Subject: Small swarm robots for our arena

Hello,

Our university group studies how many simple robots keep formation and search together. We need a small wheeled research robot, twelve a year. Students will build and mend them with hand tools.

They run indoors on a smooth floor with 100 mm walls and ramps of up to 10 degrees. Each must turn on the spot, hold 0.1 m/s to the end of its charge, and run for 2 hours with the wheels turning half of the time. Our chargers are for 6 V nickel-metal hydride packs, and we want to keep them. A robot may weigh 600 g at most. Over everything that sticks out it may be 170 mm long, 140 mm wide and 125 mm high.

The robots talk by radio in the 902 to 928 MHz licence-free band, one at a time, over up to 5 m. Whichever is talking, the others must be able to tell its bearing to within 15 degrees, all round. Each robot must also notice touch at the front and at the back, across at least 95 mm and at a push of less than 1 N. It must measure the distance to what lies ahead from 5 to 25 cm, and notice a warm hand. We load programs through a nine-pin serial port, and don't want to take the robot apart for that.

We can spend 300 dollars a robot on parts and materials, with any tooling spread over the first twelve.

I understand that yours is a general prototype shop, with machining, sheet metal, printing, plastics and electronics benches, and suppliers for castings, mouldings, springs and plating. Use whatever suits.

Regards

**Design reasoning**

**What the arena asks of the drive**

The robot turns on the spot, so two wheels are driven separately on one axle. Four fixed wheels would scrub in every turn and need more motors or belts.

At about 510 g the robot weighs 0.51 × 9.81 = 5.0 N. With a friction near 1, that is also the most it can push before its tyres slip. On a 41 mm wheel this takes 2.5 N × 20.5 mm = 51 N mm a side. A 10 degree ramp takes only 0.87 N, or 9 N mm a side.

Gear motors with encoders would give odometry, but they need a separate driver and cost several times as much as hobby servos. The 300 dollars decide for standard servos converted to turn endlessly: 120 N mm rated, 350 N mm at stall, with the driver in the case. At 6 V they turn at 67 rpm, which gives π × 0.041 × 67 / 60 = 0.14 m/s. At 5.25 V, where the processor parks the robot, about 0.126 m/s is left.

**Two servos across a 120 mm disc**

The servos lie on their sides under the base, back to back with 0.4 mm between them. Over the wheel screws the drive is 110 mm wide, so a 120 mm disc covers it. The tyres rise through slots in the disc, and a 4.3 mm strip outside each slot keeps the edge round. A neighbour that brushes the robot's side then slides off.

Four small milled aluminium blocks hang the servos from the base by their ears. Each wheel is a bought model tyre on a turned acetal hub. Two tapping screws, 14 mm apart, join the hub to the servo's own round horn, so a stall puts 350 / 14 = 25 N on each. The wheel has no outer bearing. Its middle stands 8.2 mm outside the servo's collar, which is a short lever for a few newtons.

**One castor, and a light nose**

A second castor in front would stop the robot from rocking, but on a ramp's edge four rigid supports can lift a driven wheel. I use one 15 mm ball castor, 46.7 mm behind the axle, and set the axle 5.5 mm ahead of the disc's centre to put more weight behind it.

I estimate the centre of mass 14 mm behind the axle and 43 mm high. The castor then lifts on a downhill slope of atan(14/43) = 18 degrees. The castor's leg is turned from steel: about 28 g, where aluminium would give 10 g, and all of it at the tail.

**Touch: four wires on four switches**

A floating bumper ring would need a large light shell and a suspension. Instead, two leaf switches at each end carry 0.6 mm spring-steel whiskers. Each reaches across the centre line and covers the opposite half, and the pair spans 108 mm. The same part is used turned over, so crossing wires pass with 1.8 mm of air. The wires stand about 30 mm above the floor, well below the top of the walls.

The wire's root is a hairpin that lies flat on the leaf, since a single round wire would roll. A folded brass ferrule is crimped round both.

**Bearing from a fixed ring**

A single turning detector needs a motor and slip rings. With fixed detectors, the brightest one gives the bearing to half a pitch. Eight give 22.5 degrees, which is too coarse; twelve give 15, with nothing in hand; sixteen give 11.25. Sixteen infrared emitters stand between them, so that a talking robot shines all round. The ring is the top layer, where nothing on the robot shades it.

**A stack of flat layers**

A moulded shell loses on cost: a 3,600 dollar tool spread over twelve robots is the whole 300 dollars. So the frame is flat sheets on hexagon standoffs. Base and deck are laser-cut from the same 3.2 mm acrylic. Aluminium sheet would add about 75 g, and would need insulating under the boards.

The standoffs are 27 mm long. Five a robot are bought; the two lower front ones are turned here, because they need a cross hole for the front plate. Only three carry the deck, and its front left corner, beside the power switch, is free.

The front plate is milled from 4 mm PVC. It holds the infrared rangefinder (4 to 30 cm) and a turned PVC cone with a Fresnel lens and a pyroelectric detector. Such a detector sees only changes of heat, so the robot must sweep past its target.

**Energy and weak moments**

Five AAA cells of 800 mAh hold 4.8 Wh, and at a mean of 1.9 W they last 2.5 hours. AA cells stacked three and two would be 27.1 mm high, more than the whole room under the controller, and weigh about 70 g more. With aluminium sheets as well, they would break the 600 g limit.

Both servos reversing on a weak pack may pull the supply down to an estimated 2.9 V. A step-up converter ahead of the 5 V regulator keeps the processor alive; this is still to be tested.

**Boards and wires**

The controller, radio card and ring board are etched and soldered in house. The radio's chip antenna sits on a tongue of its card, away from posts and heat sink. The serial socket faces right, in the open.

Fourteen servo and bumper wires rise through one 9 mm hole in the base. Their contacts are clipped into the plugs afterwards, as the plugs wouldn't pass. Bumper and servo plugs have a 2.54 mm pitch, ring and sensor plugs 2 mm, so harmful swaps don't fit.

**Building and mending**

Switches, drives and castor go on the base first. Controller, posts and front plate are screwed together aside, and set on the base with four nuts. Radio card, deck and ring board follow. The battery slides out to the left once its strap is open and its lead unclipped, and its plug pulls out through a notch in the front plate, where the charger takes it. Frame screws get only 0.15 N m, because the deck has just 1.8 mm of acrylic outside its corner holes.

**Check against the brief**

- Size: met. 149 mm long over the whiskers, 120 mm wide, 113 mm high, against 170, 140 and 125.
- Mass: met, about 510 g before wires and solder, against 600 g. Thirty wires under 0.3 m long, at about 4 g/m, add 36 g at most.
- Speed: met, about 0.12 m/s up a ramp at the end of the charge, against 0.1.
- Running time: met on the estimated mean draw, 2.5 hours against 2.
- Chargers: met for voltage, a five-cell 6 V pack. Their plug and charging current must be asked of the group; an adapter lead may be needed.
- Ramps: met standing and at steady speed, 18 degrees against 10, on the estimated centre of mass. Downhill, braking above about 1.4 m/s² lifts the castor, so the program must take more than 0.1 s to stop. Hard braking downhill is to be tested.
- Bearing: 11.25 degrees by geometry; the match between detectors and the reach of the light are to be tested.
- Touch: width met, 108 mm against 95. The push is to be tested; at the switch's nominal 0.5 N it is at most 0.83 N, on the centre line, where both whiskers are pushed at once.
- Distance: met. The sensor's face is 16 mm behind the whisker tips, so 5 to 25 cm falls within its range.
- Warm hand and 5 m of radio: to be tested. The 916 MHz modules lie in the band; their field strength must be measured against its limit.
- Serial port: met for access; loading through it is to be tested.
- Hand tools: met. Screwdrivers, keys, spanners, crimping pliers, a soldering iron and hot air do it all.
- Cost: not costed; the parts list must be priced against 300 dollars before release. Servos, flat sheets, stock standoffs and the lack of moulds serve it.

Weak spots that stay open: nothing stands under the nose. Backing against a wall on a gripping floor, the wheels need only about 48 N mm together to lift the tail, and the robot rocks onto its front whiskers. The program must stop reversing as soon as a rear whisker closes. Only the switch's own plunger stops a whisker, so a hard push bends a leaf, which is set right by hand; a fixed stop behind each whisker isn't in the model yet and must be added. Touch at the sides isn't felt, and there is no odometry; the brief asks for neither.

design.py (build123d, millimetres) builds the pieces and their assembly, and ends with product, the parts list, where each made piece names the folder of its shop programs. Its other words: bodies: what moves as one, the first standing still; joins: how the copies of a body hold; joints: a tree, each at 0 in the pose drawn; stops: copies that meet at the end of a range; rolls: how it runs on the floor; cables: drawn only; order: each copy with the way it comes from, and how far; show: about six seconds of the product at work; along: threaded on before the wire is fixed; in_place: wound, tied or threaded where it sits; yearly: how many are made in a year; spec: the ratings, loads, sizes and flows of such a product; drives: what moves each axis. Part 1 of 2:

FILE: design.py
"""Swarm robot: two servo-driven wheels, four whiskers, a rangefinder, a heat sensor and an infrared bearing ring."""

import math

from build123d import *

# x is forward and y to the robot's left; the z axis runs through the centre of the base.

# Frame screws and nuts are tightened lightly, 0.15 N m on M3, and held by a thread lock that spares acrylic
CLEAR = {2: 2.4, 2.5: 2.9, 3: 3.4, 4: 4.5}
PITCH = {2: 0.4, 2.5: 0.45, 3: 0.5, 4: 0.7}
NUTS = {2: (4, 1.6), 2.5: (5, 2), 3: (5.5, 2.4)}  # across flats, height
LEAD_IN = 0.3

# Base
BASE_D, SHEET_T, BASE_Z = 120, 3.2, 33.3
BASE_TOP = BASE_Z + SHEET_T
SLOT_L, SLOT_Y, SLOT_R, SLOT_CORNER = 38, 38.4, 55.7, 1.5
CABLE_HOLE_X, CABLE_HOLE_D = -31, 9

# Drive
AXLE_X, WHEEL_D = 5.5, 41
AXLE_Z = WHEEL_D / 2
SERVO_L, SERVO_W, SERVO_UP, SERVO_DOWN, SERVO_NOSE = 40.4, 20, 10, 26.5, 10.1  # standard-size hobby servo
SERVO_MID = SERVO_NOSE - SERVO_L / 2
EAR_SPAN, EAR_T, EAR_PITCH, EAR_ROW, EAR_HOLE = 54.5, 2.5, 49.5, 10, 4.4
EAR_Y = 26.7  # from the centre line to the ears' seat
COLLAR_D, COLLAR_H, LEAD_Z = 13, 1.6, -22.5
SPLINE_D, SPLINE_ROOT, SPLINE_TEETH, SPLINE_L, SPLINE_PLAY = 5.9, 5.3, 24, 3.4, 0.04  # 24-tooth servo spline
SPLINE_Z = SERVO_UP + COLLAR_H + 0.4
OUTPUT_SUNK, OUTPUT_THREAD = 6, 8
MOUNT_W, MOUNT_L, MOUNT_H = 7.5, 11, 22.8
MOUNT_SCREW_Y, MOUNT_THREAD, MOUNT_DRILL, EAR_THREAD = 5.5, 5.6, 8, 7  # depths
HORN_D, HORN_T, HORN_BOSS_D, HORN_SOCKET, HORN_HOLE, HORN_PITCH = 21, 2, 9, 3.2, 2.3, 14  # the servo's own round horn
HORN_Z = SPLINE_Z + SPLINE_L  # its floor seats on the spline's end
HUB_D, HUB_L, HUB_BORE, HUB_BREAK = 18.5, 9, 3.2, 0.3
HUB_BAND, HUB_PILOT_D, HUB_PILOT_L = 6.8, 1.7, 5.5  # band and horn make the rim in the tyre's groove; pilots for two tapping screws
HUB_Z = HORN_Z + HORN_T
TYRE_W, TYRE_WIDEST_R, TYRE_UNDER = 13.2, 8, 0.97  # the bore is moulded 3 % under the rim
TYRE_GROOVE = HORN_T + HUB_BAND

# Third support: a size 15 ball castor under the large screw; its rim bears on the leg, and retaining compound keeps it in
CASTOR_X, BALL_D = -41.2, 15
CUP_D, CUP_H, CUP_OUT, CUP_RIM_D, CUP_RIM_T, CUP_LIP = 24, 12, 9.5, 31, 2, 4.4
LEG_D, LEG_BELL_D, LEG_BELL_H, LEG_TAPER_H, LEG_PLAY, LEG_THREAD = 8, 28, 13.3, 2.5, 0.1, 8.5
LEG_L = BASE_Z - CUP_OUT  # the leg is of steel, which keeps the tail down

# Bumpers: subminiature switches, 20 x 10, with holes 9.5 apart
BUMPER_X, BUMPER_Y, BUMPER_VEE = 49.8, 11.7, 16
BUMPER_L, BUMPER_H, BUMPER_T, BUMPER_FOOT, BUMPER_PITCH = 19.8, 10.2, 6.4, 2.9, 9.5
TERMINAL_X, TERMINAL_L = (-8, 0.8, 8), 4
HINGE_X, HINGE_Y, LEAF_LIFT, LEAF_TRAVEL = -8.6, 7.6, 18, 10
LEAF_L, LEAF_W, LEAF_T = 18.3, 4, 0.3
PLUNGER_FROM, PLUNGER_TO, PLUNGER_H, PLUNGER_W = 4.4, 7, 3.2, 2.4
WHISKER_D, WHISKER_L, WHISKER_START, WHISKER_KNEE, WHISKER_R, WHISKER_SWEEP = 0.6, 76, 5.5, 31, 2, 2
HAIRPIN_R, HAIRPIN_L = 1.2, 10.5  # the root lies doubled on the leaf and can't turn; crossing whiskers pass 2 R apart
WHISKER_OUT = (LEAF_T + WHISKER_D) / 2
WHISKER_BREAK = 0.15  # on the cut ends
WHISKER_BEND = BUMPER_VEE + LEAF_LIFT - WHISKER_SWEEP
SLEEVE_FROM, SLEEVE_L, SLEEVE_WALL = 7.7, 10, 0.25
FERRULE_T, FERRULE_R, FERRULE_W, FERRULE_TUCK = 0.2, 0.2, 4.2, 30  # an open brass channel under the sleeve; its wings are crimped round the hairpin's legs

# Stack: the front left corner has only its lower post
STACK_X, STACK_Y, POST_PITCH_X, POST_PITCH_Y = -1.5, -4.5, 79.5, 57.5
POST_AF, POST_CORNER_D, POST_L, POST_STUD, POST_BREAK = 6.35, 7.4, 27, 6.35, 0.5  # stock standoffs of 1/4 inch hexagon
POST_THREAD, POST_DRILL, STUD_RUN_OUT, STUD_BREAK = 8, 10, 1.2, 0.4
DECK_L, DECK_W, DECK_CORNER = 86.5, 64.5, 0.5
SPACER_D, SPACER_L, SPACER_BORE = 8, 6.35, 3.2  # stock spacers, 1/4 inch long
PCB_T, PCB_HOLE = 1.6, 3.2
CONTROLLER_Z = BASE_TOP + POST_L
CONTROLLER_TOP = CONTROLLER_Z + PCB_T
DECK_Z = CONTROLLER_TOP + POST_L
RING_Z = DECK_Z + SHEET_T + SPACER_L
RING_TOP = RING_Z + PCB_T
CORNERS = [(i * POST_PITCH_X / 2, j * POST_PITCH_Y / 2) for i, j in ((-1, -1), (-1, 1), (1, -1), (1, 1))]
POSTS = [(STACK_X + x, STACK_Y + y) for x, y in CORNERS]

# Front plate and its sensors
PLATE_T, PLATE_H, PLATE_SCREW_Z = 4, 54.2, 7
PLATE_X = STACK_X + POST_PITCH_X / 2 + POST_AF / 2
NOTCH_Y, NOTCH_Z, NOTCH_H, NOTCH_R = 11, 27.8, 12, 2
GROOVE_W, GROOVE_DEEP, GROOVE_Z = 5, 0.8, 28  # in the back, for the corners of the upper post, which comes tight at any angle
LENS_Z, LENS_D, LENS_T, RIM_D, RIM_BORE, RIM_T = 15.4, 30, 0.5, 36, 25.5, 0.5
LENS_FLAT = LENS_Z - 0.2  # cone and rim are cut flat to clear the base
CONE_D, CONE_OUT, CONE_LAND, CONE_SHOULDER_D = 35.6, 3, 0.8, 30
CONE_SPIGOT_D, CONE_PLAY, CONE_NECK_D, CONE_TUBE_D, CONE_THROAT, CONE_BACK = 25, 0.1, 21, 12, 11, 15
CAN_D, CAN_L, CAN_PLAY, PYRO_BOARD = 8.2, 4.5, 0.1, 12  # TO-5 can
RANGER_Z, RANGER_PITCH, RANGER_EAR_T = 44.2, 37, 1.5  # Sharp GP2D120
RANGER_L, RANGER_H, RANGER_BACK, RANGER_MID_H, RANGER_MID, RANGER_HOOD_H, RANGER_DEEP = 29.5, 13, 6.3, 8.4, 11.5, 7.2, 13.5
RANGER_LENS_X, RANGER_LENS_D, RANGER_LENS_Z = 10.2, 6, 9.5
RANGER_EAR_W, RANGER_GUSSET, RANGER_GUSSET_H, RANGER_SCOOP = 7.5, 3.5, 5.5, 7
RANGER_TAB_W, RANGER_TAB_Z, RANGER_TAB_T, RANGER_TAB_H = 10, 2.6, 1.2, 12.4
PH_PITCH, PH_T, PH_GRIP, PH_PLUG_END = 2, 4.8, 0.04, 8  # JST PH plugs

# Battery: five AAA cells, three under two, as far back as the rear post allows. It lies on two pads under a strap, and slides out to the left
CELL_D, CELL_L, CELL_WRAP, BATTERY_X, BATTERY_Y = 10.5, 44.5, 0.15, -21.5, 28
PAD_L, PAD_W, PAD_T, PAD_Y = 20, 10, 3, 11.5  # the pads lift it over the mount screw's head
STRAP_Y, STRAP_W, STRAP_T, STRAP_SLOT = 30.5, 6, 1.2, 3.2
PACK_R = CELL_D / 2 + CELL_WRAP
# Its fused lead leaves the inner end and runs through a clip on the base, then round the plate and through the notch to the controller
CLIP_AT, CLIP_TURN, CLIP_BASE, CLIP_FOOT, CLIP_L = (28, 27.5), 35, 10, 1.8, 6
CLIP_BORE, CLIP_WALL, CLIP_MOUTH = 3.2, 0.8, 1.2
CLIP_Z = CLIP_FOOT + CLIP_BORE / 2

# Controller
CONTROLLER_L, CONTROLLER_W = 85, 73.5
GRID = 2.54  # headers and plugs
HEADER_Y, HEADER_X, HEADER_BASE, PLUG_H = 33.3, -41, 3.2, 12.7  # Molex KK 254
HEADER_FRONT, HEADER_FACE, HEADER_BACK = 2.5, 2.2, 3  # from its pins to its front, and to the face and the back of its wall
HEADER_WALL_H, HEADER_PIN_H, HEADER_TAIL = 11, 10.5, 2.5  # a right-angle header's tails stand behind its body
SERIAL_X, SERIAL_Z, SERIAL_W, SERIAL_H, SERIAL_EARS, SERIAL_NOSE = -18, 6.3, 30.8, 12.5, 25, 6  # DE-9 socket
SINK_X, SINK_Y, SINK_W, SINK_H, SINK_FIN, SINK_T, SINK_GAP, SINK_LIFT = 9.4, -20.5, 20, 19, 22.5, 1.2, 2.4, 1.3
SINK_PINS = [(side * (SINK_W - SINK_T) / 2, -10) for side in (-1, 1)]  # solder pins
SERIAL_PITCH, SERIAL_NEAR, SERIAL_ROWS = 2.77, 7.7, 2.84  # its tails: the near row's distance behind the flange, and the far row's from that
SERIAL_PEGS = [(side * SERIAL_EARS / 2, SERIAL_NEAR + SERIAL_ROWS / 2) for side in (-1, 1)]  # fixing pegs, soldered
TAB_T, TAB_LEAD_Z, REGULATOR_Z, TRANSISTOR_REACH = 1.3, 2.6, 17, 16.2  # TO-220
SWITCH_L, SWITCH_W, SWITCH_H, SWITCH_TRAVEL = 12.7, 6.9, 8, 4

# Radio card: it stands on three headers, one of them on a tab beside the serial socket
SOCKET_H, STACKER_H = 8.5, 4.6
RADIO_Z = CONTROLLER_TOP + SOCKET_H + STACKER_H
RADIO_OUTLINE = [(-37.5, -35.5), (-32, -35.5), (-32, -22), (-2.5, -22), (-2.5, -6.5), (6, -6.5), (6, 8), (26, 8), (26, 18), (-37.5, 18)]
RADIO_CORNER, MODULE_H, RECEIVER, TRANSMITTER = 0.6, 3.2, (20.6, 16), (16, 12.7)
RECEIVER_AT, TRANSMITTER_AT = (-18.5, -11.7), (-14.7, 7)
ANTENNA, ANTENNA_AT = (16, 3, 1.7), (16, 13)  # a chip antenna on a tongue without copper, away from posts, heat sink and leads

# Bearing ring
PAIRS, LAMP_R, LAMP_Z, LAMP_D, LAMP_FLANGE_D, LAMP_BACK, LAMP_L = 16, 28.3, 3.3, 3.4, 4.2, 1.4, 7
LAMP_SOCKET, LEAD_D = (2.5, 5, 2.6), 0.5
CHIP_Y, TRANSISTOR_X = -2.5, -7.3

UP = (Align.CENTER, Align.CENTER, Align.MIN)
DOWN = (Align.CENTER, Align.CENTER, Align.MAX)


def row(count, pitch=GRID):
    return [((k - (count - 1) / 2) * pitch, 0) for k in range(count)]


# Parts that stand on the boards: reference: x, y, turn, pins, hole
# A female DE-9 has contact 1 at the right, seen from outside; the upper five reach over the lower four.
SERIAL_PINS = [(-x, SERIAL_NEAR + SERIAL_ROWS) for x, _ in row(5, SERIAL_PITCH)] + [(-x, SERIAL_NEAR) for x, _ in row(4, SERIAL_PITCH)]
RADIO_SEATS = {"J1": (-35.2, -30, 90, row(3), 1), "J2": (-35.2, -4, 90, row(6), 1), "J12": (-4.8, -10, 90, row(3), 1)}
SHORT_CARD_SEATS = ("J1", "J12")
CONTROLLER_SEATS = {
    **RADIO_SEATS,
    "J3": (SERIAL_X, -CONTROLLER_W / 2, 0, SERIAL_PINS, 1),
    "J13": (SERIAL_X, -CONTROLLER_W / 2, 0, SERIAL_PEGS, 3.2),
    "J14": (SINK_X, SINK_Y, 0, SINK_PINS, 1.3),
    # Plugs that would do harm if swapped differ in pitch: 2.54 for bumpers and servos, 2 for ring and sensors.
    "J4": (0, HEADER_Y, 0, row(8), 1),  # bumpers
    "J5": (-27, HEADER_Y, 0, row(8, PH_PITCH), 0.8),  # bearing ring
    "J6": (15, HEADER_Y, 0, row(3, PH_PITCH), 0.8),  # rangefinder
    "J7": (23.5, HEADER_Y, 0, row(3, PH_PITCH), 0.8),  # heat sensor
    "J8": (HEADER_X, -8, 90, row(3), 1),  # right servo
    "J9": (HEADER_X, 2, 90, row(3), 1),  # left servo
    "J10": (31.5, 15.5, 90, row(2), 1),  # battery, behind the plate's notch
    "U1": (SINK_X, SINK_Y + TAB_LEAD_Z, 180, row(3), 1.1),
    "SW1": (34.5, HEADER_Y - 0.5, 0, row(3, 4.7), 1.6),
    **{f"TP{k + 1}": (24, -34 + 2.8 * k, 0, row(2), 0.9) for k in range(4)},
}


def lamp_seat(k):
    turn = 180 / PAIRS * k
    return LAMP_R * math.cos(math.radians(turn)), LAMP_R * math.sin(math.radians(turn)), turn, [(y, x) for x, y in row(2)], 0.8


RING_SEATS = {
    **{f"Q{k + 1}": lamp_seat(2 * k) for k in range(PAIRS)},  # the first detector looks straight ahead
    **{f"D{k + 1}": lamp_seat(2 * k + 1) for k in range(PAIRS)},
    "D17": (21, 9.5, 0, row(2), 0.8),
    "C1": (21.8, -5, 90, row(2), 0.8),
    "Q17": (TRANSISTOR_X, CHIP_Y, 0, [(-TRANSISTOR_REACH, -x) for x, _ in row(3)], 1.1),
    "J1": (-39, -6, 0, [(y, x) for x, y in row(8, PH_PITCH)], 0.8),  # on the underside
}


def seat(seats, reference, z=0):
    x, y, turn = seats[reference][:3]
    return Pos(x, y, z) * Rot(0, 0, turn)


def pins(seats, reference, z=0):
    return [(seat(seats, reference, z) * Pos(x, y)).position for x, y in seats[reference][3]]


def block(x, y, z, mode=Mode.ADD):
    """A box between limits, in the part that is being built; one number stands for a centred size."""
    (x0, x1), (y0, y1), (z0, z1) = (v if isinstance(v, tuple) else (-v / 2, v / 2) for v in (x, y, z))
    with Locations(((x0 + x1) / 2, (y0 + y1) / 2, (z0 + z1) / 2)):
        Box(x1 - x0, y1 - y0, z1 - z0, mode=mode)


def rods(places, d, z0, z1, mode=Mode.ADD):
    with Locations(*[(x, y, z0) for x, y in places]):
        Cylinder(d / 2, z1 - z0, align=UP, mode=mode)


def tapped(top, size, thread, drilled):
    """A tapped hole, down from the place top, with the drill's cone."""
    core = (size - PITCH[size]) / 2
    with Locations(top):
        Cylinder(size / 2, thread, align=DOWN, mode=Mode.SUBTRACT)
        Cylinder(core, drilled, align=DOWN, mode=Mode.SUBTRACT)
        Cone(size / 2, size / 2 + LEAD_IN, LEAD_IN, align=DOWN, mode=Mode.SUBTRACT)
        with Locations((0, 0, -drilled)):
            Cone(0, core, core / math.tan(math.radians(59)), align=DOWN, mode=Mode.SUBTRACT)


def spline_outline(play=0):
    flanks = [(SPLINE_ROOT, -0.42), (SPLINE_D, -0.12), (SPLINE_D, 0.12), (SPLINE_ROOT, 0.42)]
    turns = [((d + play) / 2, 2 * math.pi * (k + share) / SPLINE_TEETH) for k in range(SPLINE_TEETH) for d, share in flanks]
    return [(r * math.cos(a), r * math.sin(a)) for r, a in turns]


# Places that several pieces share
SERVOS = [Pos(AXLE_X, side * EAR_Y, AXLE_Z) * Rot(-90 * side, 0, 0) for side in (-1, 1)]  # right, left
EAR_X = [SERVO_MID - EAR_PITCH / 2, SERVO_MID + EAR_PITCH / 2]
MOUNT_SCREWS = [(AXLE_X + x, side * (EAR_Y - MOUNT_SCREW_Y)) for side in (-1, 1) for x in EAR_X]
BUMPER_NAMES = ["front left", "front right", "rear right", "rear left"]
BUMPERS = [Pos(0, 0, BASE_Z - BUMPER_T / 2) * Rot(0, 0, end) * Rot(flip, 0, 0) * Pos(BUMPER_X, BUMPER_Y) * Rot(0, 0, BUMPER_VEE - 90) for end in (0, 180) for flip in (0, 180)]
LEAVES = [place * Pos(HINGE_X, HINGE_Y) * Rot(0, 0, LEAF_LIFT) for place in BUMPERS]
BUMPER_SCREWS = [tuple((place * Pos(x, y)).position)[:2] for place in BUMPERS for x, y in row(2, BUMPER_PITCH)]
FRONT = Location(Plane((PLATE_X, 0, BASE_TOP), x_dir=(0, 1, 0), z_dir=(1, 0, 0)))  # the plate's back: x to the left, y up
PLATE_SCREWS = [(y, PLATE_SCREW_Z) for _, y in POSTS[2:]]
RANGER_SCREWS = [(x, RANGER_Z) for x, _ in row(2, RANGER_PITCH)]
RANGER = FRONT * Pos(0, RANGER_Z, PLATE_T)
CONE = FRONT * Pos(0, LENS_Z, PLATE_T)
RING = Pos(STACK_X, STACK_Y, RING_Z)
RING_PLUG = RING * seat(RING_SEATS, "J1")
BATTERY_Z = BASE_TOP + PAD_T + PACK_R  # the axes of the lower cells
CELLS = [*row(3, CELL_D), *[(x, CELL_D * math.sin(math.radians(60))) for x, _ in row(2, CELL_D)]]
PACK_CORNERS = [CELLS[k] for k in (0, 2, 4, 3)]
CLIP = Pos(*CLIP_AT, BASE_TOP) * Rot(0, 0, CLIP_TURN)
BATTERY_PLUG = seat(CONTROLLER_SEATS, "J10", CONTROLLER_TOP) * Pos(0, -HEADER_TAIL, HEADER_BACK) * Rot(90, 0, 0)
HORN_SCREWS = row(2, HORN_PITCH)


# ---------------------------------------------------------------- made pieces
def make_base():
    with BuildPart() as base:
        with BuildSketch() as plan:
            Circle(BASE_D / 2)
            with BuildSketch(mode=Mode.SUBTRACT) as slots:
                with Locations((AXLE_X, 0)):
                    Rectangle(SLOT_L, BASE_D)
                    Rectangle(SLOT_L, 2 * SLOT_Y, mode=Mode.SUBTRACT)
                Circle(SLOT_R, mode=Mode.INTERSECT)
                fillet(slots.vertices(), SLOT_CORNER)
            for size, places in ((3, POSTS + MOUNT_SCREWS), (2, BUMPER_SCREWS), (4, [(CASTOR_X, 0)])):
                with Locations(*places):
                    Circle(CLEAR[size] / 2, mode=Mode.SUBTRACT)
            with Locations((CABLE_HOLE_X, 0)):
                Circle(CABLE_HOLE_D / 2, mode=Mode.SUBTRACT)
            with Locations((BATTERY_X, STRAP_Y)):  # for the battery's strap
                with Locations(*row(2, 2 * CELL_D + STRAP_SLOT)):
                    SlotCenterToCenter(STRAP_W, STRAP_SLOT, rotation=90, mode=Mode.SUBTRACT)
        extrude(plan.sketch, amount=SHEET_T)
    return base.part


def make_deck():
    with BuildPart() as deck:
        with BuildSketch():
            RectangleRounded(DECK_L, DECK_W, DECK_CORNER)
            with Locations(*CORNERS):
                Circle(CLEAR[3] / 2, mode=Mode.SUBTRACT)
        extrude(amount=SHEET_T)
    return deck.part


MOUNT_HOLES = [AXLE_Z - BASE_Z + z for z, _ in row(2, EAR_ROW)]


def make_servo_mount():
    """The top lies on z = 0 and the ear's seat on y = 0."""
    with BuildPart() as mount:
        block(MOUNT_W, (0, MOUNT_L), (-MOUNT_H, 0))
        for z in MOUNT_HOLES:
            tapped(Location((0, 0, z), (90, 0, 0)), 3, EAR_THREAD, MOUNT_L)
        tapped((0, MOUNT_SCREW_Y, 0), 3, MOUNT_THREAD, MOUNT_DRILL)
    return mount.part


HUB_PROFILE = [(HORN_D / 2 - HUB_BREAK, 0), (HORN_D / 2, HUB_BREAK), (HORN_D / 2, HUB_BAND - HUB_BREAK), (HORN_D / 2 - HUB_BREAK, HUB_BAND),
               (HUB_D / 2, HUB_BAND), (HUB_D / 2, HUB_L - HUB_BREAK), (HUB_D / 2 - HUB_BREAK, HUB_L)]


def make_wheel_hub():
    """The face that bears on the horn lies on z = 0."""
    with BuildPart() as hub:
        with BuildSketch(Plane.XZ):
            Polygon((0, 0), *HUB_PROFILE, (0, HUB_L), align=None)
        revolve(axis=Axis.Z)
        rods([(0, 0)], HUB_BORE, 0, HUB_L, Mode.SUBTRACT)
        rods(HORN_SCREWS, HUB_PILOT_D, 0, HUB_PILOT_L, Mode.SUBTRACT)
        with Locations(*[(x, y, HUB_PILOT_L) for x, y in HORN_SCREWS]):
            Cone(HUB_PILOT_D / 2, 0, HUB_PILOT_D / 2 / math.tan(math.radians(59)), align=UP, mode=Mode.SUBTRACT)
    return hub.part


LEG_BORE, LEG_BORE_H, LEG_BREAK = CUP_D + LEG_PLAY, CUP_H + 0.3, 0.4


def make_castor_leg():
    with BuildPart() as leg:
        with BuildSketch(Plane.XZ):
            Polygon((0, LEG_BORE_H), (LEG_BORE / 2, LEG_BORE_H), (LEG_BORE / 2, LEG_BREAK), (LEG_BORE / 2 + LEG_BREAK, 0), (LEG_BELL_D / 2, 0), (LEG_BELL_D / 2, LEG_BELL_H),
                    (LEG_D / 2, LEG_BELL_H + LEG_TAPER_H), (LEG_D / 2, LEG_L - LEG_BREAK), (LEG_D / 2 - LEG_BREAK, LEG_L), (0, LEG_L), align=None)
        revolve(axis=Axis.Z)
        tapped((0, 0, LEG_L), 4, LEG_THREAD, LEG_L)  # drilled through, which vents the seat
    return leg.part


def make_post(cross_hole=False):
    """Hexagon standoff, M3 male and female; its shoulder lies on z = 0."""
    with BuildPart() as post:
        Cylinder(POST_CORNER_D / 2, POST_L, align=UP)
        chamfer(post.edges().filter_by(GeomType.CIRCLE), POST_BREAK)
        with BuildSketch():
            RegularPolygon(POST_AF / 2, 6, major_radius=False)
        extrude(amount=POST_L, mode=Mode.INTERSECT)
        Cylinder(1.5, POST_STUD, align=DOWN)
        chamfer(post.edges().group_by(Axis.Z)[0], STUD_BREAK)
        tapped((0, 0, POST_L), 3, POST_THREAD, POST_DRILL)
        if cross_hole:
            with Locations(Location((0, 0, PLATE_SCREW_Z), (90, 0, 0))):
                Cylinder(1, POST_AF, mode=Mode.SUBTRACT)  # M2, for the front plate
    return post.part


def make_front_post():
    """The other posts are bought; none is sold with a cross hole."""
    return make_post(cross_hole=True)


def make_front_plate():
    with BuildPart() as plate:
        with BuildSketch():
            with Locations((STACK_Y, PLATE_H / 2)):
                Rectangle(DECK_W, PLATE_H)
            with Locations((NOTCH_Y, NOTCH_Z)):  # the way for the battery's plug
                RectangleRounded(DECK_W, NOTCH_H, NOTCH_R, align=(Align.MIN, Align.MIN), mode=Mode.SUBTRACT)
            for d, places in ((CONE_SPIGOT_D, [(0, LENS_Z)]), (CLEAR[2], PLATE_SCREWS), (CLEAR[2.5], RANGER_SCREWS)):
                with Locations(*places):
                    Circle(d / 2, mode=Mode.SUBTRACT)
        extrude(amount=PLATE_T)
        with BuildSketch():
            SlotCenterPoint((POSTS[2][1], PLATE_H), (POSTS[2][1], GROOVE_Z), GROOVE_W)
        extrude(amount=GROOVE_DEEP, mode=Mode.SUBTRACT)
    return plate.part


CONE_OUTSIDE = [(CONE_TUBE_D / 2, -CONE_BACK), (CONE_TUBE_D / 2, -CONE_THROAT), (CONE_NECK_D / 2, -PLATE_T), ((CONE_SPIGOT_D - CONE_PLAY) / 2 - 0.4, -PLATE_T + 0.4),
                ((CONE_SPIGOT_D - CONE_PLAY) / 2, -PLATE_T + 0.8), ((CONE_SPIGOT_D - CONE_PLAY) / 2, 0), (CONE_SHOULDER_D / 2, 0), (CONE_D / 2, CONE_OUT - CONE_LAND), (CONE_D / 2, CONE_OUT)]
CONE_INSIDE = [((LENS_D + 0.2) / 2, CONE_OUT), ((LENS_D + 0.2) / 2, CONE_OUT - LENS_T), (RIM_BORE / 2, CONE_OUT - LENS_T), ((CAN_D + CAN_PLAY) / 2, -CONE_THROAT + 0.5), ((CAN_D + CAN_PLAY) / 2, -CONE_BACK)]


def make_lens_cone():
    """Holds the pyroelectric detector at the lens's focus; its shoulder lies on z = 0."""
    with BuildPart() as cone:
        with BuildSketch(Plane.XZ):
            Polygon(*CONE_OUTSIDE, *CONE_INSIDE, align=None)
        revolve(axis=Axis.Z)
        block(CONE_D, (-CONE_D, -LENS_FLAT), 2 * CONE_D, Mode.SUBTRACT)
    return cone.part


def make_lens_rim():
    with BuildPart() as rim:
        with BuildSketch():
            Circle(RIM_D / 2)
            Circle(RIM_BORE / 2, mode=Mode.SUBTRACT)
            with Locations((0, -LENS_FLAT)):
                Rectangle(RIM_D, RIM_D, align=(Align.CENTER, Align.MAX), mode=Mode.SUBTRACT)
        extrude(amount=RIM_T)
    return rim.part


WHISKER_SETBACK = WHISKER_R * math.tan(math.radians(WHISKER_BEND / 2))
WHISKER_ROOT = WHISKER_KNEE - WHISKER_START - WHISKER_SETBACK
WHISKER_TIP = WHISKER_L - WHISKER_ROOT - WHISKER_R * math.radians(WHISKER_BEND)


def make_whisker():
    """The hairpin's apex lies at the origin, and the long leg above it."""
    with BuildPart() as whisker:
        with BuildLine():
            short = Line((HAIRPIN_R + HAIRPIN_L, 0, -HAIRPIN_R), (HAIRPIN_R, 0, -HAIRPIN_R))
            hairpin = ThreePointArc(short @ 1, (0, 0, 0), (HAIRPIN_R, 0, HAIRPIN_R))
            root = Line(hairpin @ 1, (WHISKER_ROOT, 0, HAIRPIN_R))
            knee = JernArc(root @ 1, root % 1, WHISKER_R, -WHISKER_BEND)
            Line(knee @ 1, knee @ 1 + (knee % 1) * WHISKER_TIP)
        with BuildSketch(Plane(short @ 0, z_dir=short % 0)):
            Circle(WHISKER_D / 2)
        sweep()
        chamfer([end.edge() for end in whisker.faces().filter_by(GeomType.PLANE)], WHISKER_BREAK)
    return whisker.part


# The ferrule's inside: a floor behind the leaf, a bend round each edge, a wing, and a curl that is tucked under the wire and ends on the leaf.
FERRULE_FLOOR = FERRULE_W - 2 * FERRULE_R
WING_RUN, WING_RISE, WING_STEP = FERRULE_FLOOR / 2 - HAIRPIN_R, WHISKER_OUT + LEAF_T / 2 - FERRULE_R, WHISKER_D / 2 - FERRULE_R
WING_L = math.sqrt(WING_RUN ** 2 + WING_RISE ** 2 - WING_STEP ** 2)
WING_SLOPE = math.degrees(math.atan2(WING_RISE, WING_RUN) + math.atan2(WING_STEP, WING_L))
CURL_R, CURL_TURN = (WHISKER_D + FERRULE_T) / 2, WING_SLOPE + 90 + FERRULE_TUCK
CURL_TIP = (WHISKER_D / 2 - CURL_R * math.sin(math.radians(FERRULE_TUCK))) * math.cos(math.radians(FERRULE_TUCK))
# Laid straight, they are the side of the open channel.
FERRULE_SIDE = math.radians(90 - WING_SLOPE) * (FERRULE_R + FERRULE_T / 2) + WING_L + math.radians(CURL_TURN) * CURL_R + CURL_TIP


def crimp_section(out, curled=False):
    """The section within a line that runs this far outside the ferrule's inner face; it curls down between the hairpin's legs, or bridges them."""
    with BuildSketch(Plane.YZ) as section:
        with BuildLine():
            floor = Line((-LEAF_T / 2 - out, 0), (-LEAF_T / 2 - out, FERRULE_FLOOR / 2))
            bend = JernArc(floor @ 1, floor % 1, FERRULE_R + out, WING_SLOPE - 180)
            wing = Line(bend @ 1, bend @ 1 + (bend % 1) * WING_L)
            curl = JernArc(wing @ 1, wing % 1, WHISKER_D / 2 + out, -CURL_TURN if curled else -WING_SLOPE)
            end = Line(curl @ 1, (LEAF_T / 2, (curl @ 1).Y)) if curled else curl
            Polyline(end @ 1, ((end @ 1).X, 0), floor @ 0)
        make_face()
        mirror(about=Plane.XZ)
    return section.sketch


def make_whisker_ferrule():
    """As crimped, with the leaf's middle on the x axis. The curls stand in the hairpin's way, so that the whisker can't be drawn out."""
    outside, inside = crimp_section(FERRULE_T, curled=True), crimp_section(0, curled=True)
    with BuildPart() as ferrule:
        extrude(outside, amount=SLEEVE_L, dir=(1, 0, 0))
        extrude(inside, amount=SLEEVE_L, dir=(1, 0, 0), mode=Mode.SUBTRACT)
    return ferrule.part


def make_open_ferrule():
    """As it goes on the leaf."""
    with BuildPart() as channel:
        with BuildSketch(Plane.YZ):
            for out, mode in ((FERRULE_T, Mode.ADD), (0, Mode.SUBTRACT)):
                with Locations((-LEAF_T / 2 - out, 0)):
                    RectangleRounded(FERRULE_W, FERRULE_W + 2 * out, FERRULE_R + out, align=(Align.MIN, Align.CENTER), mode=mode)
            with Locations((FERRULE_R - LEAF_T / 2 + FERRULE_SIDE, 0)):
                Rectangle(FERRULE_W, 2 * FERRULE_W, align=(Align.MIN, Align.CENTER), mode=Mode.SUBTRACT)
        extrude(amount=SLEEVE_L)
    return channel.part


def board_holes(seats, screws=()):
    """Every hole of a board that a drawn part goes through, as x, y and diameter."""
    return [(p.X, p.Y, seats[reference][4]) for reference in seats for p in pins(seats, reference)] + list(screws)


def bare_board(outline, corner, holes):
    with BuildPart() as board:
        with BuildSketch() as plan:
            Polygon(*outline, align=None)
            fillet(plan.vertices(), corner)
            for size in {d for _, _, d in holes}:
                with Locations(*[(x, y) for x, y, d in holes if d == size]):
                    Circle(size / 2, mode=Mode.SUBTRACT)
        extrude(amount=PCB_T)
    return board.part


def oblong(x, length, width):
    return [(x + i * length / 2, j * width / 2) for i, j in ((-1, -1), (1, -1), (1, 1), (-1, 1))]


CONTROLLER_OUTLINE, CONTROLLER_SCREWS = oblong(STACK_X, CONTROLLER_L, CONTROLLER_W), [(x, y, PCB_HOLE) for x, y in POSTS]
RING_OUTLINE, RING_SCREWS = oblong(0, DECK_L, DECK_W), [*[(x, y, PCB_HOLE) for x, y in CORNERS], (TRANSISTOR_X, CHIP_Y, 2.7)]


def make_controller():
    return bare_board(CONTROLLER_OUTLINE, DECK_CORNER, board_holes(CONTROLLER_SEATS, CONTROLLER_SCREWS))


def make_radio_card():
    return bare_board(RADIO_OUTLINE, RADIO_CORNER, board_holes(RADIO_SEATS))


def make_ring_board():
    return bare_board(RING_OUTLINE, DECK_CORNER, board_holes(RING_SEATS, RING_SCREWS))


# ---------------------------------------------------------------- bought: drive and bumpers
def make_servo_case():
    """The ears' seat lies on z = 0 and the output on the z axis."""
    with BuildPart() as case:
        with BuildSketch(Plane.XY.offset(-SERVO_DOWN)):
            with Locations((SERVO_MID, 0)):
                RectangleRounded(SERVO_L, SERVO_W, 1)
        extrude(amount=SERVO_DOWN + SERVO_UP)
        chamfer(case.edges().group_by(Axis.Z)[-1], 0.8)
        for z in (-3, -20):  # seams of gear cover, middle case and bottom cover
            with BuildSketch(Plane.XY.offset(z)):
                with Locations((SERVO_MID, 0)):
                    Rectangle(SERVO_L + 1, SERVO_W + 1)
                    RectangleRounded(SERVO_L - 0.5, SERVO_W - 0.5, 1, mode=Mode.SUBTRACT)
            extrude(amount=0.25, mode=Mode.SUBTRACT)
        with BuildSketch():
            with Locations((SERVO_MID, 0)):
                RectangleRounded(EAR_SPAN, SERVO_W - 1, 1.5)
                with GridLocations(EAR_PITCH, EAR_ROW, 2, 2):
                    Circle(EAR_HOLE / 2, mode=Mode.SUBTRACT)
        extrude(amount=EAR_T)
        with BuildSketch(Plane.XZ):  # ribs between the ear screws
            with Locations((SERVO_MID, EAR_T)):
                Trapezoid(EAR_SPAN - 1, 2, 17, align=(Align.CENTER, Align.MIN))
        extrude(amount=0.7, both=True)
        rods([(0, 0)], COLLAR_D, SERVO_UP, SERVO_UP + COLLAR_H)
        rods([(-8, 0)], 10, SERVO_UP, SERVO_UP + COLLAR_H)
        rods([(0, 0)], SPLINE_D + 0.1, SPLINE_Z - OUTPUT_SUNK - 0.1, SPLINE_Z, Mode.SUBTRACT)  # the output's bush
        with Locations((SERVO_MID, 0, -SERVO_DOWN)):
            with GridLocations(SERVO_L - 5, SERVO_W - 5, 2, 2):  # the four case screws, sunk in the bottom cover
                Cylinder(1.7, 0.6, align=UP, mode=Mode.SUBTRACT)
        block((SERVO_NOSE - 1, SERVO_NOSE + 1), 5, (LEAD_Z - 1.3, LEAD_Z + 1.3))  # the lead's grommet
    return case.part


def make_servo_output():
    with BuildPart() as output:
        Cylinder(SPLINE_D / 2, OUTPUT_SUNK, align=DOWN)
        with BuildSketch():
            Polygon(*spline_outline(), align=None)
        extrude(amount=SPLINE_L)
        rods([(0, 0)], 3, SPLINE_L - OUTPUT_THREAD, SPLINE_L, Mode.SUBTRACT)
    return output.part


def make_servo_horn():
    """The floor of its splined socket lies on z = 0."""
    with BuildPart() as horn:
        Cylinder(HORN_D / 2, HORN_T, align=UP)
        Cylinder(HORN_BOSS_D / 2, HORN_SOCKET, align=DOWN)
        with BuildSketch():
            Polygon(*spline_outline(SPLINE_PLAY), align=None)
        extrude(amount=-HORN_SOCKET, mode=Mode.SUBTRACT)
        Hole(HUB_BORE / 2)
        with PolarLocations(HORN_PITCH / 2, 4):
            Hole(HORN_HOLE / 2)
    return horn.part


def make_tyre():
    """Its middle plane lies on z = 0."""
    with BuildPart() as tyre:
        with BuildSketch(Plane.XZ):
            with Locations((TYRE_WIDEST_R, 0)):
                Ellipse(WHEEL_D / 2 - TYRE_WIDEST_R, TYRE_W / 2)
            Rectangle(TYRE_UNDER * HUB_D, 2 * TYRE_W, mode=Mode.SUBTRACT)
            Rectangle(TYRE_UNDER * HORN_D, TYRE_GROOVE, mode=Mode.SUBTRACT)
            with Locations((WHEEL_D / 2, 0)):
                Rectangle(0.2, 0.3, mode=Mode.SUBTRACT)  # the mould's seam
        revolve(axis=Axis.Z)
    return tyre.part


def make_castor_cup():
    middle = BALL_D / 2 - CUP_OUT
    mouth = math.sqrt(BALL_D ** 2 / 4 - (middle + CUP_LIP) ** 2)  # the ball's radius at the lower edge
    with BuildPart() as cup:
        Cylinder(CUP_D / 2, CUP_H, align=UP)
        fillet(cup.edges().group_by(Axis.Z)[-1], 0.12 * CUP_D)
        Cylinder(CUP_RIM_D / 2, CUP_RIM_T, align=DOWN)
        Cone(mouth + 0.9, CUP_D / 2 + 0.5, CUP_LIP, align=DOWN)
        with Locations((0, 0, middle)):
            Sphere(BALL_D / 2 + 0.1, mode=Mode.SUBTRACT)
    return cup.part


def make_castor_ball():
    with BuildPart() as ball:
        with Locations((0, 0, BALL_D / 2 - CUP_OUT)):
            Sphere(BALL_D / 2)
    return ball.part


def make_bumper_case():
    top, pressed = BUMPER_H - BUMPER_FOOT, math.radians(LEAF_LIFT - LEAF_TRAVEL)
    floor = HINGE_Y + PLUNGER_FROM * math.sin(pressed) - PLUNGER_H * math.cos(pressed)  # where the plunger bottoms
    with BuildPart() as case:
        block(BUMPER_L, (-BUMPER_FOOT, top), BUMPER_T)
        block((-BUMPER_L / 2, HINGE_X + 1.2), (top, HINGE_Y + 1), BUMPER_T)
        chamfer(case.edges().filter_by(Axis.Z).group_by(Axis.Y)[0], 0.4)
        block((HINGE_X - 0.7, HINGE_X + 1.2), (HINGE_Y - 0.7, HINGE_Y + 1), LEAF_W + 0.2, Mode.SUBTRACT)
        block((HINGE_X + PLUNGER_FROM - 0.4, HINGE_X + PLUNGER_TO + 1), (floor, top), PLUNGER_W + 0.2, Mode.SUBTRACT)
        rods([(HINGE_X, HINGE_Y)], 0.9, -BUMPER_T / 2 + 0.3, BUMPER_T / 2 - 0.3, Mode.SUBTRACT)
        rods(row(2, BUMPER_PITCH), 2.35, -BUMPER_T / 2, BUMPER_T / 2, Mode.SUBTRACT)
    return case.part


def make_bumper_terminals():
    with BuildPart() as tabs:
        for x in TERMINAL_X:
            block((x - 0.25, x + 0.25), (-BUMPER_FOOT - TERMINAL_L, -BUMPER_FOOT), 2.8)
        with Locations(Location((0, 1.4 - BUMPER_FOOT - TERMINAL_L, 0), (0, 90, 0))):
            Cylinder(0.7, BUMPER_L, mode=Mode.SUBTRACT)
    return tabs.part


def make_bumper_leaf():
    """The hinge lies on the z axis."""
    with BuildPart() as leaf:
        block((0, LEAF_L), LEAF_T, LEAF_W)
        Cylinder(0.6, LEAF_W)
        Cylinder(0.4, BUMPER_T - 0.8)
    return leaf.part


def make_bumper_plunger():
    with BuildPart() as plunger:
        block((PLUNGER_FROM, PLUNGER_TO), (-PLUNGER_H, -LEAF_T / 2), PLUNGER_W)
    return plunger.part


def make_sleeve():
    outside, inside = crimp_section(FERRULE_T + SLEEVE_WALL), crimp_section(FERRULE_T)
    with BuildPart() as sleeve:
        extrude(outside, amount=SLEEVE_L, dir=(1, 0, 0))
        extrude(inside, amount=SLEEVE_L, dir=(1, 0, 0), mode=Mode.SUBTRACT)
    return sleeve.part


# ---------------------------------------------------------------- bought: sensors, battery and spacers
def make_rangefinder():
    """The back lies on z = 0, the plug points to +y and the emitter lies at +x."""
    edge = RANGER_L / 2 - 0.5
    with BuildPart() as housing:
        block(RANGER_L, RANGER_H, (0, RANGER_BACK))
        block(RANGER_L, RANGER_MID_H, (0, RANGER_MID))
        block(RANGER_TAB_W + 0.4, (RANGER_MID_H / 2, RANGER_H), (0, RANGER_MID), Mode.SUBTRACT)
        block((-edge, 2.2), RANGER_HOOD_H, (0, RANGER_DEEP))
        block((6.4, edge), RANGER_HOOD_H, (0, RANGER_DEEP))
        block((0.6 - edge, 1.6), RANGER_HOOD_H - 1.2, (RANGER_MID + 0.5, RANGER_DEEP), Mode.SUBTRACT)
        rods(row(2, 2 * RANGER_LENS_X), RANGER_LENS_D, RANGER_LENS_Z, RANGER_DEEP, Mode.SUBTRACT)
        rods([(4.3, -1)], 2.6, RANGER_MID - 1, RANGER_MID, Mode.SUBTRACT)
        with Locations((RANGER_LENS_X, 0, RANGER_DEEP)):  # the emitter's flared mouth
            Cone(RANGER_LENS_D / 2, RANGER_LENS_D / 2 + 0.3, RANGER_DEEP - RANGER_MID, align=DOWN, mode=Mode.SUBTRACT)
        with BuildSketch(Plane.XZ):  # a gusset on each ear, scooped out round the screw's head
            Polygon((RANGER_L / 2, RANGER_EAR_T), (RANGER_L / 2 + RANGER_GUSSET, RANGER_EAR_T), (RANGER_L / 2, RANGER_GUSSET_H), align=None)
            mirror(about=Plane.YZ)
        extrude(amount=RANGER_EAR_W / 2, both=True)
        rods(row(2, RANGER_PITCH), RANGER_SCOOP, RANGER_EAR_T, RANGER_GUSSET_H, Mode.SUBTRACT)
        with BuildSketch():
            SlotCenterToCenter(RANGER_PITCH, RANGER_EAR_W)
            with Locations(*row(2, RANGER_PITCH)):
                Circle(1.6, mode=Mode.SUBTRACT)
        extrude(amount=RANGER_EAR_T)
    return housing.part


def make_rangefinder_lens():
    with BuildPart() as lens:
        Cylinder(RANGER_LENS_D / 2, 2.2, align=UP)
        fillet(lens.edges().group_by(Axis.Z)[-1], 2)
    return lens.part


def make_rangefinder_tab():
    with BuildPart() as tab:
        block(RANGER_TAB_W, (RANGER_MID_H / 2, RANGER_TAB_H), (RANGER_TAB_Z, RANGER_TAB_Z + RANGER_TAB_T))
    return tab.part


def ph_socket(ways, through_board):
    """JST PH side-entry socket, under z = 0, its mouth to +x."""
    wide = ways * PH_PITCH + 2
    with BuildPart() as socket:
        block((-1.5, 6), wide, (-PH_T, 0))
        block((1, 6), wide - 1.2, (0.6 - PH_T, -0.6), Mode.SUBTRACT)
        block((2, 6), 1.2, (-PH_T, -1), Mode.SUBTRACT)  # keyway
        for y, _ in row(2, wide - 3.2):  # two notches, each with a groove that runs on toward the mouth
            block((-1.5, -0.7), (y - 0.7, y + 0.7), (-PH_T, 1 - PH_T), Mode.SUBTRACT)
            block((-1.5, 3.8), (y - 0.5, y + 0.5), (-PH_T, 0.3 - PH_T), Mode.SUBTRACT)
        if through_board:
            rods([(y, x) for x, y in row(ways, PH_PITCH)], LEAD_D, 0, PCB_T + 0.8)
    return socket.part


def ph_header(ways):
    """JST PH top-entry header."""
    wide = ways * PH_PITCH + 2
    with BuildPart() as header:
        block(wide, PH_T, (0, 6))
        block(wide - 1.2, PH_T - 1.2, (1, 6), Mode.SUBTRACT)
        block(1.2, (-PH_T / 2, 0), (2, 6), Mode.SUBTRACT)  # keyway
        rods(row(ways, PH_PITCH), LEAD_D, PIN_END, 0)
    return header.part


def ph_plug(ways):
    wide = ways * PH_PITCH + 2
    with BuildPart() as plug:
        block((1, PH_PLUG_END), wide - 1.2 + PH_GRIP, (0.6 - PH_T, -0.6))
        with BuildSketch(Plane.XY.offset(0.2 - PH_T)):  # the grip flares to its end
            with Locations((PH_PLUG_END - 0.8, 0)):
                Trapezoid(wide, 1.6, 70, rotation=90)
        extrude(amount=PH_T - 0.8)
        block((2, PH_PLUG_END), 1.1, (-PH_T, -1))  # key
        with Locations(*[Location((PH_PLUG_END, x, -PH_T / 2), (0, 90, 0)) for x, _ in row(ways, PH_PITCH)]):
            Cylinder(0.8, 1, align=DOWN, mode=Mode.SUBTRACT)
    return plug.part


def make_lens():
    with BuildPart() as lens:
        Cylinder(LENS_D / 2, LENS_T, align=UP)
    return lens.part


def make_pyro_can():
    with BuildPart() as can:
        Cylinder(CAN_D / 2, CAN_L, align=UP)
        block(4, 3, (CAN_L - 0.3, CAN_L), Mode.SUBTRACT)  # window
        Cylinder(CAN_D / 2 + 0.5, 0.5, align=DOWN)
    return can.part


def make_pyro_board():
    with BuildPart() as board:
        block(PYRO_BOARD, PYRO_BOARD, (-0.5 - PCB_T, -0.5))
        block(4, (-4.5, -0.5), (-2 - PCB_T, -0.5))  # amplifier
    return board.part


def make_battery():
    """The middle lower cell lies on the y axis."""
    with BuildPart() as pack:
        with BuildSketch(Plane.XZ):
            Polygon(*PACK_CORNERS, align=None)
            offset(amount=PACK_R - 0.8)  # the shrink wrap between the cells
            with Locations(*CELLS):
                Circle(PACK_R)
        extrude(amount=CELL_L / 2, both=True)
    return pack.part


def make_battery_pad():
    with BuildPart() as pad:
        Box(PAD_L, PAD_W, PAD_T, align=UP)
    return pad.part


def make_battery_strap():
    """It runs round the pack, through the two slots and under the base; its ends overlap at the rear, where a finger reaches them."""
    drop = BATTERY_Z - BASE_Z
    lean = math.asin(PACK_R / drop)
    x, z = CELL_D + PACK_R * math.cos(lean), -PACK_R * math.sin(lean)
    with BuildSketch(Plane.XZ) as held:
        Polygon(*PACK_CORNERS, align=None)
        offset(amount=PACK_R)
        Polygon((-CELL_D, -drop), (CELL_D, -drop), (x, z), (-x, z), align=None)
    with BuildPart() as strap:
        with BuildSketch(Plane.XZ):
            offset(held.sketch_local, amount=2 * STRAP_T)
            with Locations((-CELL_D, 0)):
                Rectangle(CELL_D, 2 * CELL_D, align=(Align.MAX, Align.MIN), mode=Mode.INTERSECT)
            offset(held.sketch_local, amount=STRAP_T, mode=Mode.ADD)
            add(held.sketch_local, mode=Mode.SUBTRACT)
        extrude(amount=STRAP_W / 2, both=True)
    return strap.part


def make_lead_clip():
    """The wires run along x, and are pressed in from above, one after the other."""
    crown = CLIP_Z + CLIP_BORE / 2
    with BuildPart() as clip:
        with BuildSketch():
            RectangleRounded(CLIP_BASE, CLIP_BASE, 1)
        extrude(amount=CLIP_FOOT)
        with BuildSketch(Plane.YZ):
            with Locations((0, CLIP_Z)):
                Circle(CLIP_BORE / 2 + CLIP_WALL)
                Circle(CLIP_BORE / 2, mode=Mode.SUBTRACT)
                Rectangle(CLIP_MOUTH, CLIP_BORE, align=(Align.CENTER, Align.MIN), mode=Mode.SUBTRACT)
            with Locations((0, crown + CLIP_WALL / 2)):  # lead-in
                Trapezoid(CLIP_MOUTH + 2 * CLIP_WALL * math.tan(math.radians(30)), CLIP_WALL, 60, rotation=180, mode=Mode.SUBTRACT)
        extrude(amount=CLIP_L / 2, both=True)
    return clip.part


def make_spacer():
    with BuildPart() as spacer:
        Cylinder(SPACER_D / 2, SPACER_L, align=UP)
        Hole(SPACER_BORE / 2)
        chamfer(spacer.edges().filter_by(GeomType.CIRCLE), 0.2)
    return spacer.part


# ---------------------------------------------------------------- bought: parts on the boards, whose top is z = 0
PIN_END = -PCB_T - 1.2


def serial_outline(inset):
    with BuildSketch(Plane.XZ) as face:
        with Locations((0, SERIAL_Z)):
            Trapezoid(17 - 2.4 * inset, 7.9 - 2 * inset, 80, rotation=180)
        fillet(face.vertices(), 2.4 - inset)
    return face.sketch


def make_serial_shell():
    nose, bore = serial_outline(0), serial_outline(0.45)
    with BuildPart() as shell:
        with BuildSketch(Plane.XZ):
            with Locations((0, SERIAL_Z)):
                RectangleRounded(SERIAL_W, SERIAL_H, 1)
        extrude(amount=-0.8)
        block(22, (0.8, 7), (SERIAL_H - 1, SERIAL_H - 0.5))  # the screen over the contacts
        extrude(nose, amount=SERIAL_NOSE, dir=(0, -1, 0))
        extrude(bore, amount=SERIAL_NOSE, dir=(0, -1, 0), mode=Mode.SUBTRACT)
        with Locations(*[Location((x, 0, SERIAL_Z), (90, 0, 0)) for x, _ in row(2, SERIAL_EARS)]):
            Cylinder(2.2, 0.6, align=UP)
            Cylinder(1.4, 3, mode=Mode.SUBTRACT)  # 4-40 for the plug's screws
    return shell.part


def make_serial_insert():
    face = serial_outline(0.45)
    with BuildPart() as insert:
        extrude(face, amount=SERIAL_NOSE + 0.2, dir=(0, -1, 0))
        with Locations(*[Location((x, -SERIAL_NOSE, SERIAL_Z + y - SERIAL_NEAR - SERIAL_ROWS / 2), (90, 0, 0)) for x, y in SERIAL_PINS]):
            Cylinder(0.6, 8, mode=Mode.SUBTRACT)
    return insert.part


def make_serial_body():
    with BuildPart() as body:
        block(SERIAL_W, (0.8, 3.5), (0, SERIAL_H - 1))
        block(SERIAL_W, (0.8, 12.5), (0, 2.5))
        block(19, (0.8, 12), (0, SERIAL_H - 1))
        rods(SERIAL_PINS, 0.7, PIN_END, 0)
        rods(SERIAL_PEGS, 3, PIN_END, 0)
    return body.part


def make_heat_sink():
    """Its back lies on y = 0, and the fins point to -y."""
    finger = (SINK_H - 2 * SINK_GAP) / 3
    with BuildPart() as sink:
        with BuildSketch():
            Rectangle(SINK_W, SINK_FIN, align=(Align.CENTER, Align.MAX))
            with Locations((0, -SINK_T)):
                Rectangle(SINK_W - 2 * SINK_T, SINK_FIN, align=(Align.CENTER, Align.MAX), mode=Mode.SUBTRACT)
        extrude(amount=SINK_H)
        fillet(sink.edges().filter_by(Axis.Z).group_by(Axis.Y)[-1], SINK_T)
        for z in (finger, 2 * finger + SINK_GAP):
            block(SINK_W, (-SINK_FIN, -SINK_T), (z, z + SINK_GAP), Mode.SUBTRACT)
        with Locations(Location((0, 0, REGULATOR_Z - SINK_LIFT), (90, 0, 0))):
            Cylinder(CLEAR[3] / 2, 4 * SINK_T, mode=Mode.SUBTRACT)
        rods(SINK_PINS, 1.1, PIN_END - SINK_LIFT, 0)
    return sink.part


def make_power_case():
    """TO-220: the tab's back lies on z = 0, its hole on the z axis, and the leads point to -x."""
    with BuildPart() as case:
        block((-12.8, -3.6), 10, (TAB_T, 4.5))
        chamfer(case.edges().group_by(Axis.Z)[-1], 0.3)
    return case.part

def power_tab(bent):
    with BuildPart() as tab:
        block((-12.8, 2.8), 10, (0, TAB_T))
        Hole(1.8)
        for y, _ in row(3):
            reach = TRANSISTOR_REACH + 0.25 if bent else REGULATOR_Z - PIN_END
            block((-reach, -12.8), (y - 0.4, y + 0.4), (TAB_LEAD_Z - 0.25, TAB_LEAD_Z + 0.25))
            if bent:
                block((-reach, 0.5 - reach), (y - 0.4, y + 0.4), (PIN_END, TAB_LEAD_Z))
    return tab.part


def make_switch_body():
    with BuildPart() as body:
        block(SWITCH_L, SWITCH_W, (0, SWITCH_H - 1.5))
        rods(row(3, 4.7), 1.2, PIN_END, 0)
    return body.part


def make_switch_frame():
    with BuildPart() as frame:
        block(SWITCH_L, SWITCH_W, (SWITCH_H - 1.5, SWITCH_H))
        block(4 + SWITCH_TRAVEL, 3.2, (SWITCH_H - 1.5, SWITCH_H), Mode.SUBTRACT)
    return frame.part


def make_switch_slider():
    with BuildPart() as slider:
        block(4, 3, (SWITCH_H - 1.5, SWITCH_H + 3))
        chamfer(slider.edges().group_by(Axis.Z)[-1], 0.4)
    return slider.part


def locking_header(ways):
    """Molex KK 254 header; its wall keys the plug."""
    with BuildPart() as header:
        block(ways * GRID, (-HEADER_BACK, HEADER_FRONT), (0, HEADER_BASE))
        block((ways - 1) * GRID, (-HEADER_BACK, -HEADER_FACE), (0, HEADER_WALL_H))
        rods(row(ways), 0.7, PIN_END, HEADER_PIN_H)
    return header.part


def make_supply_socket():
    """Molex KK 254 right-angle header: it lies on its wall, and its pins point to -y."""
    with BuildPart() as header:
        block(2 * GRID, (-HEADER_TAIL - HEADER_BASE, -HEADER_TAIL), (0, HEADER_BACK + HEADER_FRONT))
        block(GRID, (-HEADER_TAIL - HEADER_WALL_H, -HEADER_TAIL), (0, HEADER_BACK - HEADER_FACE))
        for x, _ in row(2):
            with BuildLine(Plane.YZ.offset(x)):
                FilletPolyline((0, PIN_END), (0, HEADER_BACK), (-HEADER_TAIL - HEADER_PIN_H, HEADER_BACK), radius=1)
            with BuildSketch(Plane.XY.offset(PIN_END)):
                with Locations((x, 0)):
                    Circle(0.35)
            sweep()
    return header.part


def locking_plug(ways):
    with BuildPart() as plug:
        block(ways * GRID + 0.5, (-HEADER_FACE, HEADER_FRONT), (HEADER_BASE, HEADER_BASE + PLUG_H))
        for x, _ in row(2, (ways - 1) * GRID + 1):
            block((x - 0.4, x + 0.4), (-HEADER_BACK, -HEADER_FACE), (HEADER_BASE, HEADER_BASE + 8))
        rods(row(ways), 0.7, HEADER_BASE, 11, Mode.SUBTRACT)
        rods(row(ways), 1.8, HEADER_BASE + PLUG_H - 1, HEADER_BASE + PLUG_H, Mode.SUBTRACT)
    return plug.part


def card_socket(ways):
    with BuildPart() as socket:
        block(ways * GRID, 2.5, (0, SOCKET_H))
        rods(row(ways), 0.7, PIN_END, 0)
        rods(row(ways), 0.7, SOCKET_H - 6.5, SOCKET_H, Mode.SUBTRACT)
    return socket.part


def card_header(ways):
    with BuildPart() as header:
        block(ways * GRID, 2.5, (0, STACKER_H))
    return header.part


def card_pins(ways):
    with BuildPart() as strip:
        rods(row(ways), 0.7, -6, 0)
        rods(row(ways), 0.7, STACKER_H, STACKER_H + PCB_T + 1.6)
    return strip.part


def radio_module(size):
    with BuildPart() as module:
        Box(*size, MODULE_H, align=UP)
        fillet(module.edges().group_by(Axis.Z)[-1] + module.edges().filter_by(Axis.Z), 0.8)
    return module.part


def make_antenna():
    with BuildPart() as chip:
        Box(*ANTENNA, align=UP)
    return chip.part


def make_test_loop():
    with BuildPart() as loop:
        with BuildLine(Plane.XZ):
            FilletPolyline((-GRID / 2, PIN_END), (-GRID / 2, 2.6), (GRID / 2, 2.6), (GRID / 2, PIN_END), radius=1.1)
        with BuildSketch(Plane.XY.offset(PIN_END)):
            with Locations((-GRID / 2, 0)):
                Circle(0.42)
        sweep()
    return loop.part


def make_lamp_socket():
    places = [(y, x) for x, y in row(2)]
    with BuildPart() as socket:
        Box(*LAMP_SOCKET, align=UP)
        chamfer(socket.edges().filter_by(Axis.Z), 0.3)
        rods(places, LEAD_D, -PCB_T - 0.4, 0)
        rods(places, LEAD_D, 0.5, LAMP_SOCKET[2], Mode.SUBTRACT)
    return socket.part


def make_lamp():
    """Lamp-style package that looks to +x, its leads bent down into the socket."""
    with BuildPart() as lamp:
        with Locations(Location((LAMP_BACK, 0, LAMP_Z), (0, 90, 0))):
            Cylinder(LAMP_FLANGE_D / 2, 1.4, align=UP)
            Cylinder(LAMP_D / 2, LAMP_L - LAMP_D / 2, align=UP)
            with Locations((0, 0, LAMP_L - LAMP_D / 2)):
                Sphere(LAMP_D / 2, arc_size1=0, align=UP)
        for y, _ in row(2):
            with BuildLine(Plane.XZ.offset(-y)):
                FilletPolyline((0, 0.5), (0, LAMP_Z), (LAMP_BACK + 0.5, LAMP_Z), radius=0.6)
            with BuildSketch(Plane.XY.offset(0.5)):
                with Locations((0, y)):
                    Circle(LEAD_D / 2)
            sweep()
    return lamp.part


def make_pilot_lamp():
    with BuildPart() as lamp:
        Cylinder(2.9, 1, align=UP)
        Cylinder(2.6, 7, align=UP)
        with Locations((0, 0, 7)):
            Sphere(2.6, arc_size1=0, align=UP)
        rods(row(2), LEAD_D, PIN_END, 0)
    return lamp.part


def make_capacitor():
    with BuildPart() as capacitor:
        Box(4.6, 2.4, 4.6, align=UP)
        fillet(capacitor.edges().group_by(Axis.Z)[-1] + capacitor.edges().filter_by(Axis.Z), 0.7)
        rods(row(2), LEAD_D, PIN_END, 0)
    return capacitor.part


# ---------------------------------------------------------------- bought: fasteners, whose bearing face is z = 0
def screw(size, length, head_d, head_h, drive):
    with BuildPart() as part:
        Cylinder(head_d / 2, head_h, align=UP)
        fillet(part.edges().group_by(Axis.Z)[-1], head_h * (0.12 if drive == "socket" else 0.6))
        Cylinder(size / 2, length, align=DOWN)
        chamfer(part.edges().group_by(Axis.Z)[0], 0.12 * size)
        with BuildSketch(Plane.XY.offset(head_h)):
            if drive == "socket":
                RegularPolygon(0.4 * size, 6, major_radius=False)
            elif drive == "slot":
                Rectangle(head_d + 1, 0.8)
            else:
                Rectangle(0.55 * head_d, 0.22 * size)
                Rectangle(0.22 * size, 0.55 * head_d)
        extrude(amount=-0.55 * head_h, mode=Mode.SUBTRACT)
    return part.part


def nut(size):
    flats, height = NUTS[size]
    with BuildPart() as part:
        Cylinder(0.58 * flats, height, align=UP)
        chamfer(part.edges().filter_by(GeomType.CIRCLE), 0.075 * flats)
        with BuildSketch():
            RegularPolygon(flats / 2, 6, major_radius=False)
            Circle(size / 2, mode=Mode.SUBTRACT)
        extrude(amount=height, mode=Mode.INTERSECT)
    return part.part


# ---------------------------------------------------------------- wiring
RED, BLACK, WHITE, YELLOW, BLUE, GREEN, PINK = (f"{colour} plastic" for colour in ("#c81e28", "black", "white", "#f0d010", "#3c8ce0", "#14a04c", "#e8286e"))
THIN, THICK = 1.1, 1.5
PLUG_TOP, PH_TOP = CONTROLLER_TOP + HEADER_BASE + PLUG_H, CONTROLLER_TOP + PH_PLUG_END
OVER_SERVOS, UNDER_CONTROLLER, OVER_PLUGS = BASE_Z - 1.4, CONTROLLER_Z - 5.5, PLUG_TOP + 7


def lead(d, finish, corners, radius=15):
    """A wire along a line of corners, each rounded as widely as its neighbours let it."""
    points = [Vector(p) for p in corners]
    ways = [(b - a).normalized() for a, b in zip(points, points[1:])]
    bends = [0, *[math.tan(math.radians(u.get_angle(v)) / 2) for u, v in zip(ways, ways[1:])], 0]
    room = [(b - a).length / (s + t + 1e-6) for a, b, s, t in zip(points, points[1:], bends, bends[1:])]
    through = [(points[0], ways[0])]
    for k in range(1, len(ways)):
        back = bends[k] * min(radius, room[k - 1], room[k])
        through += [(points[k] - ways[k - 1] * back, ways[k - 1]), (points[k] + ways[k] * back, ways[k])]
    through.append((points[-1], ways[-1]))
    through = [step for step, last in zip(through, [None, *through]) if not last or (step[0] - last[0]).length > 0.3]
    return {"d": d, "finish": finish, "through": [["chassis", [round(v, 2) for v in p], [round(v, 3) for v in way]] for p, way in through]}
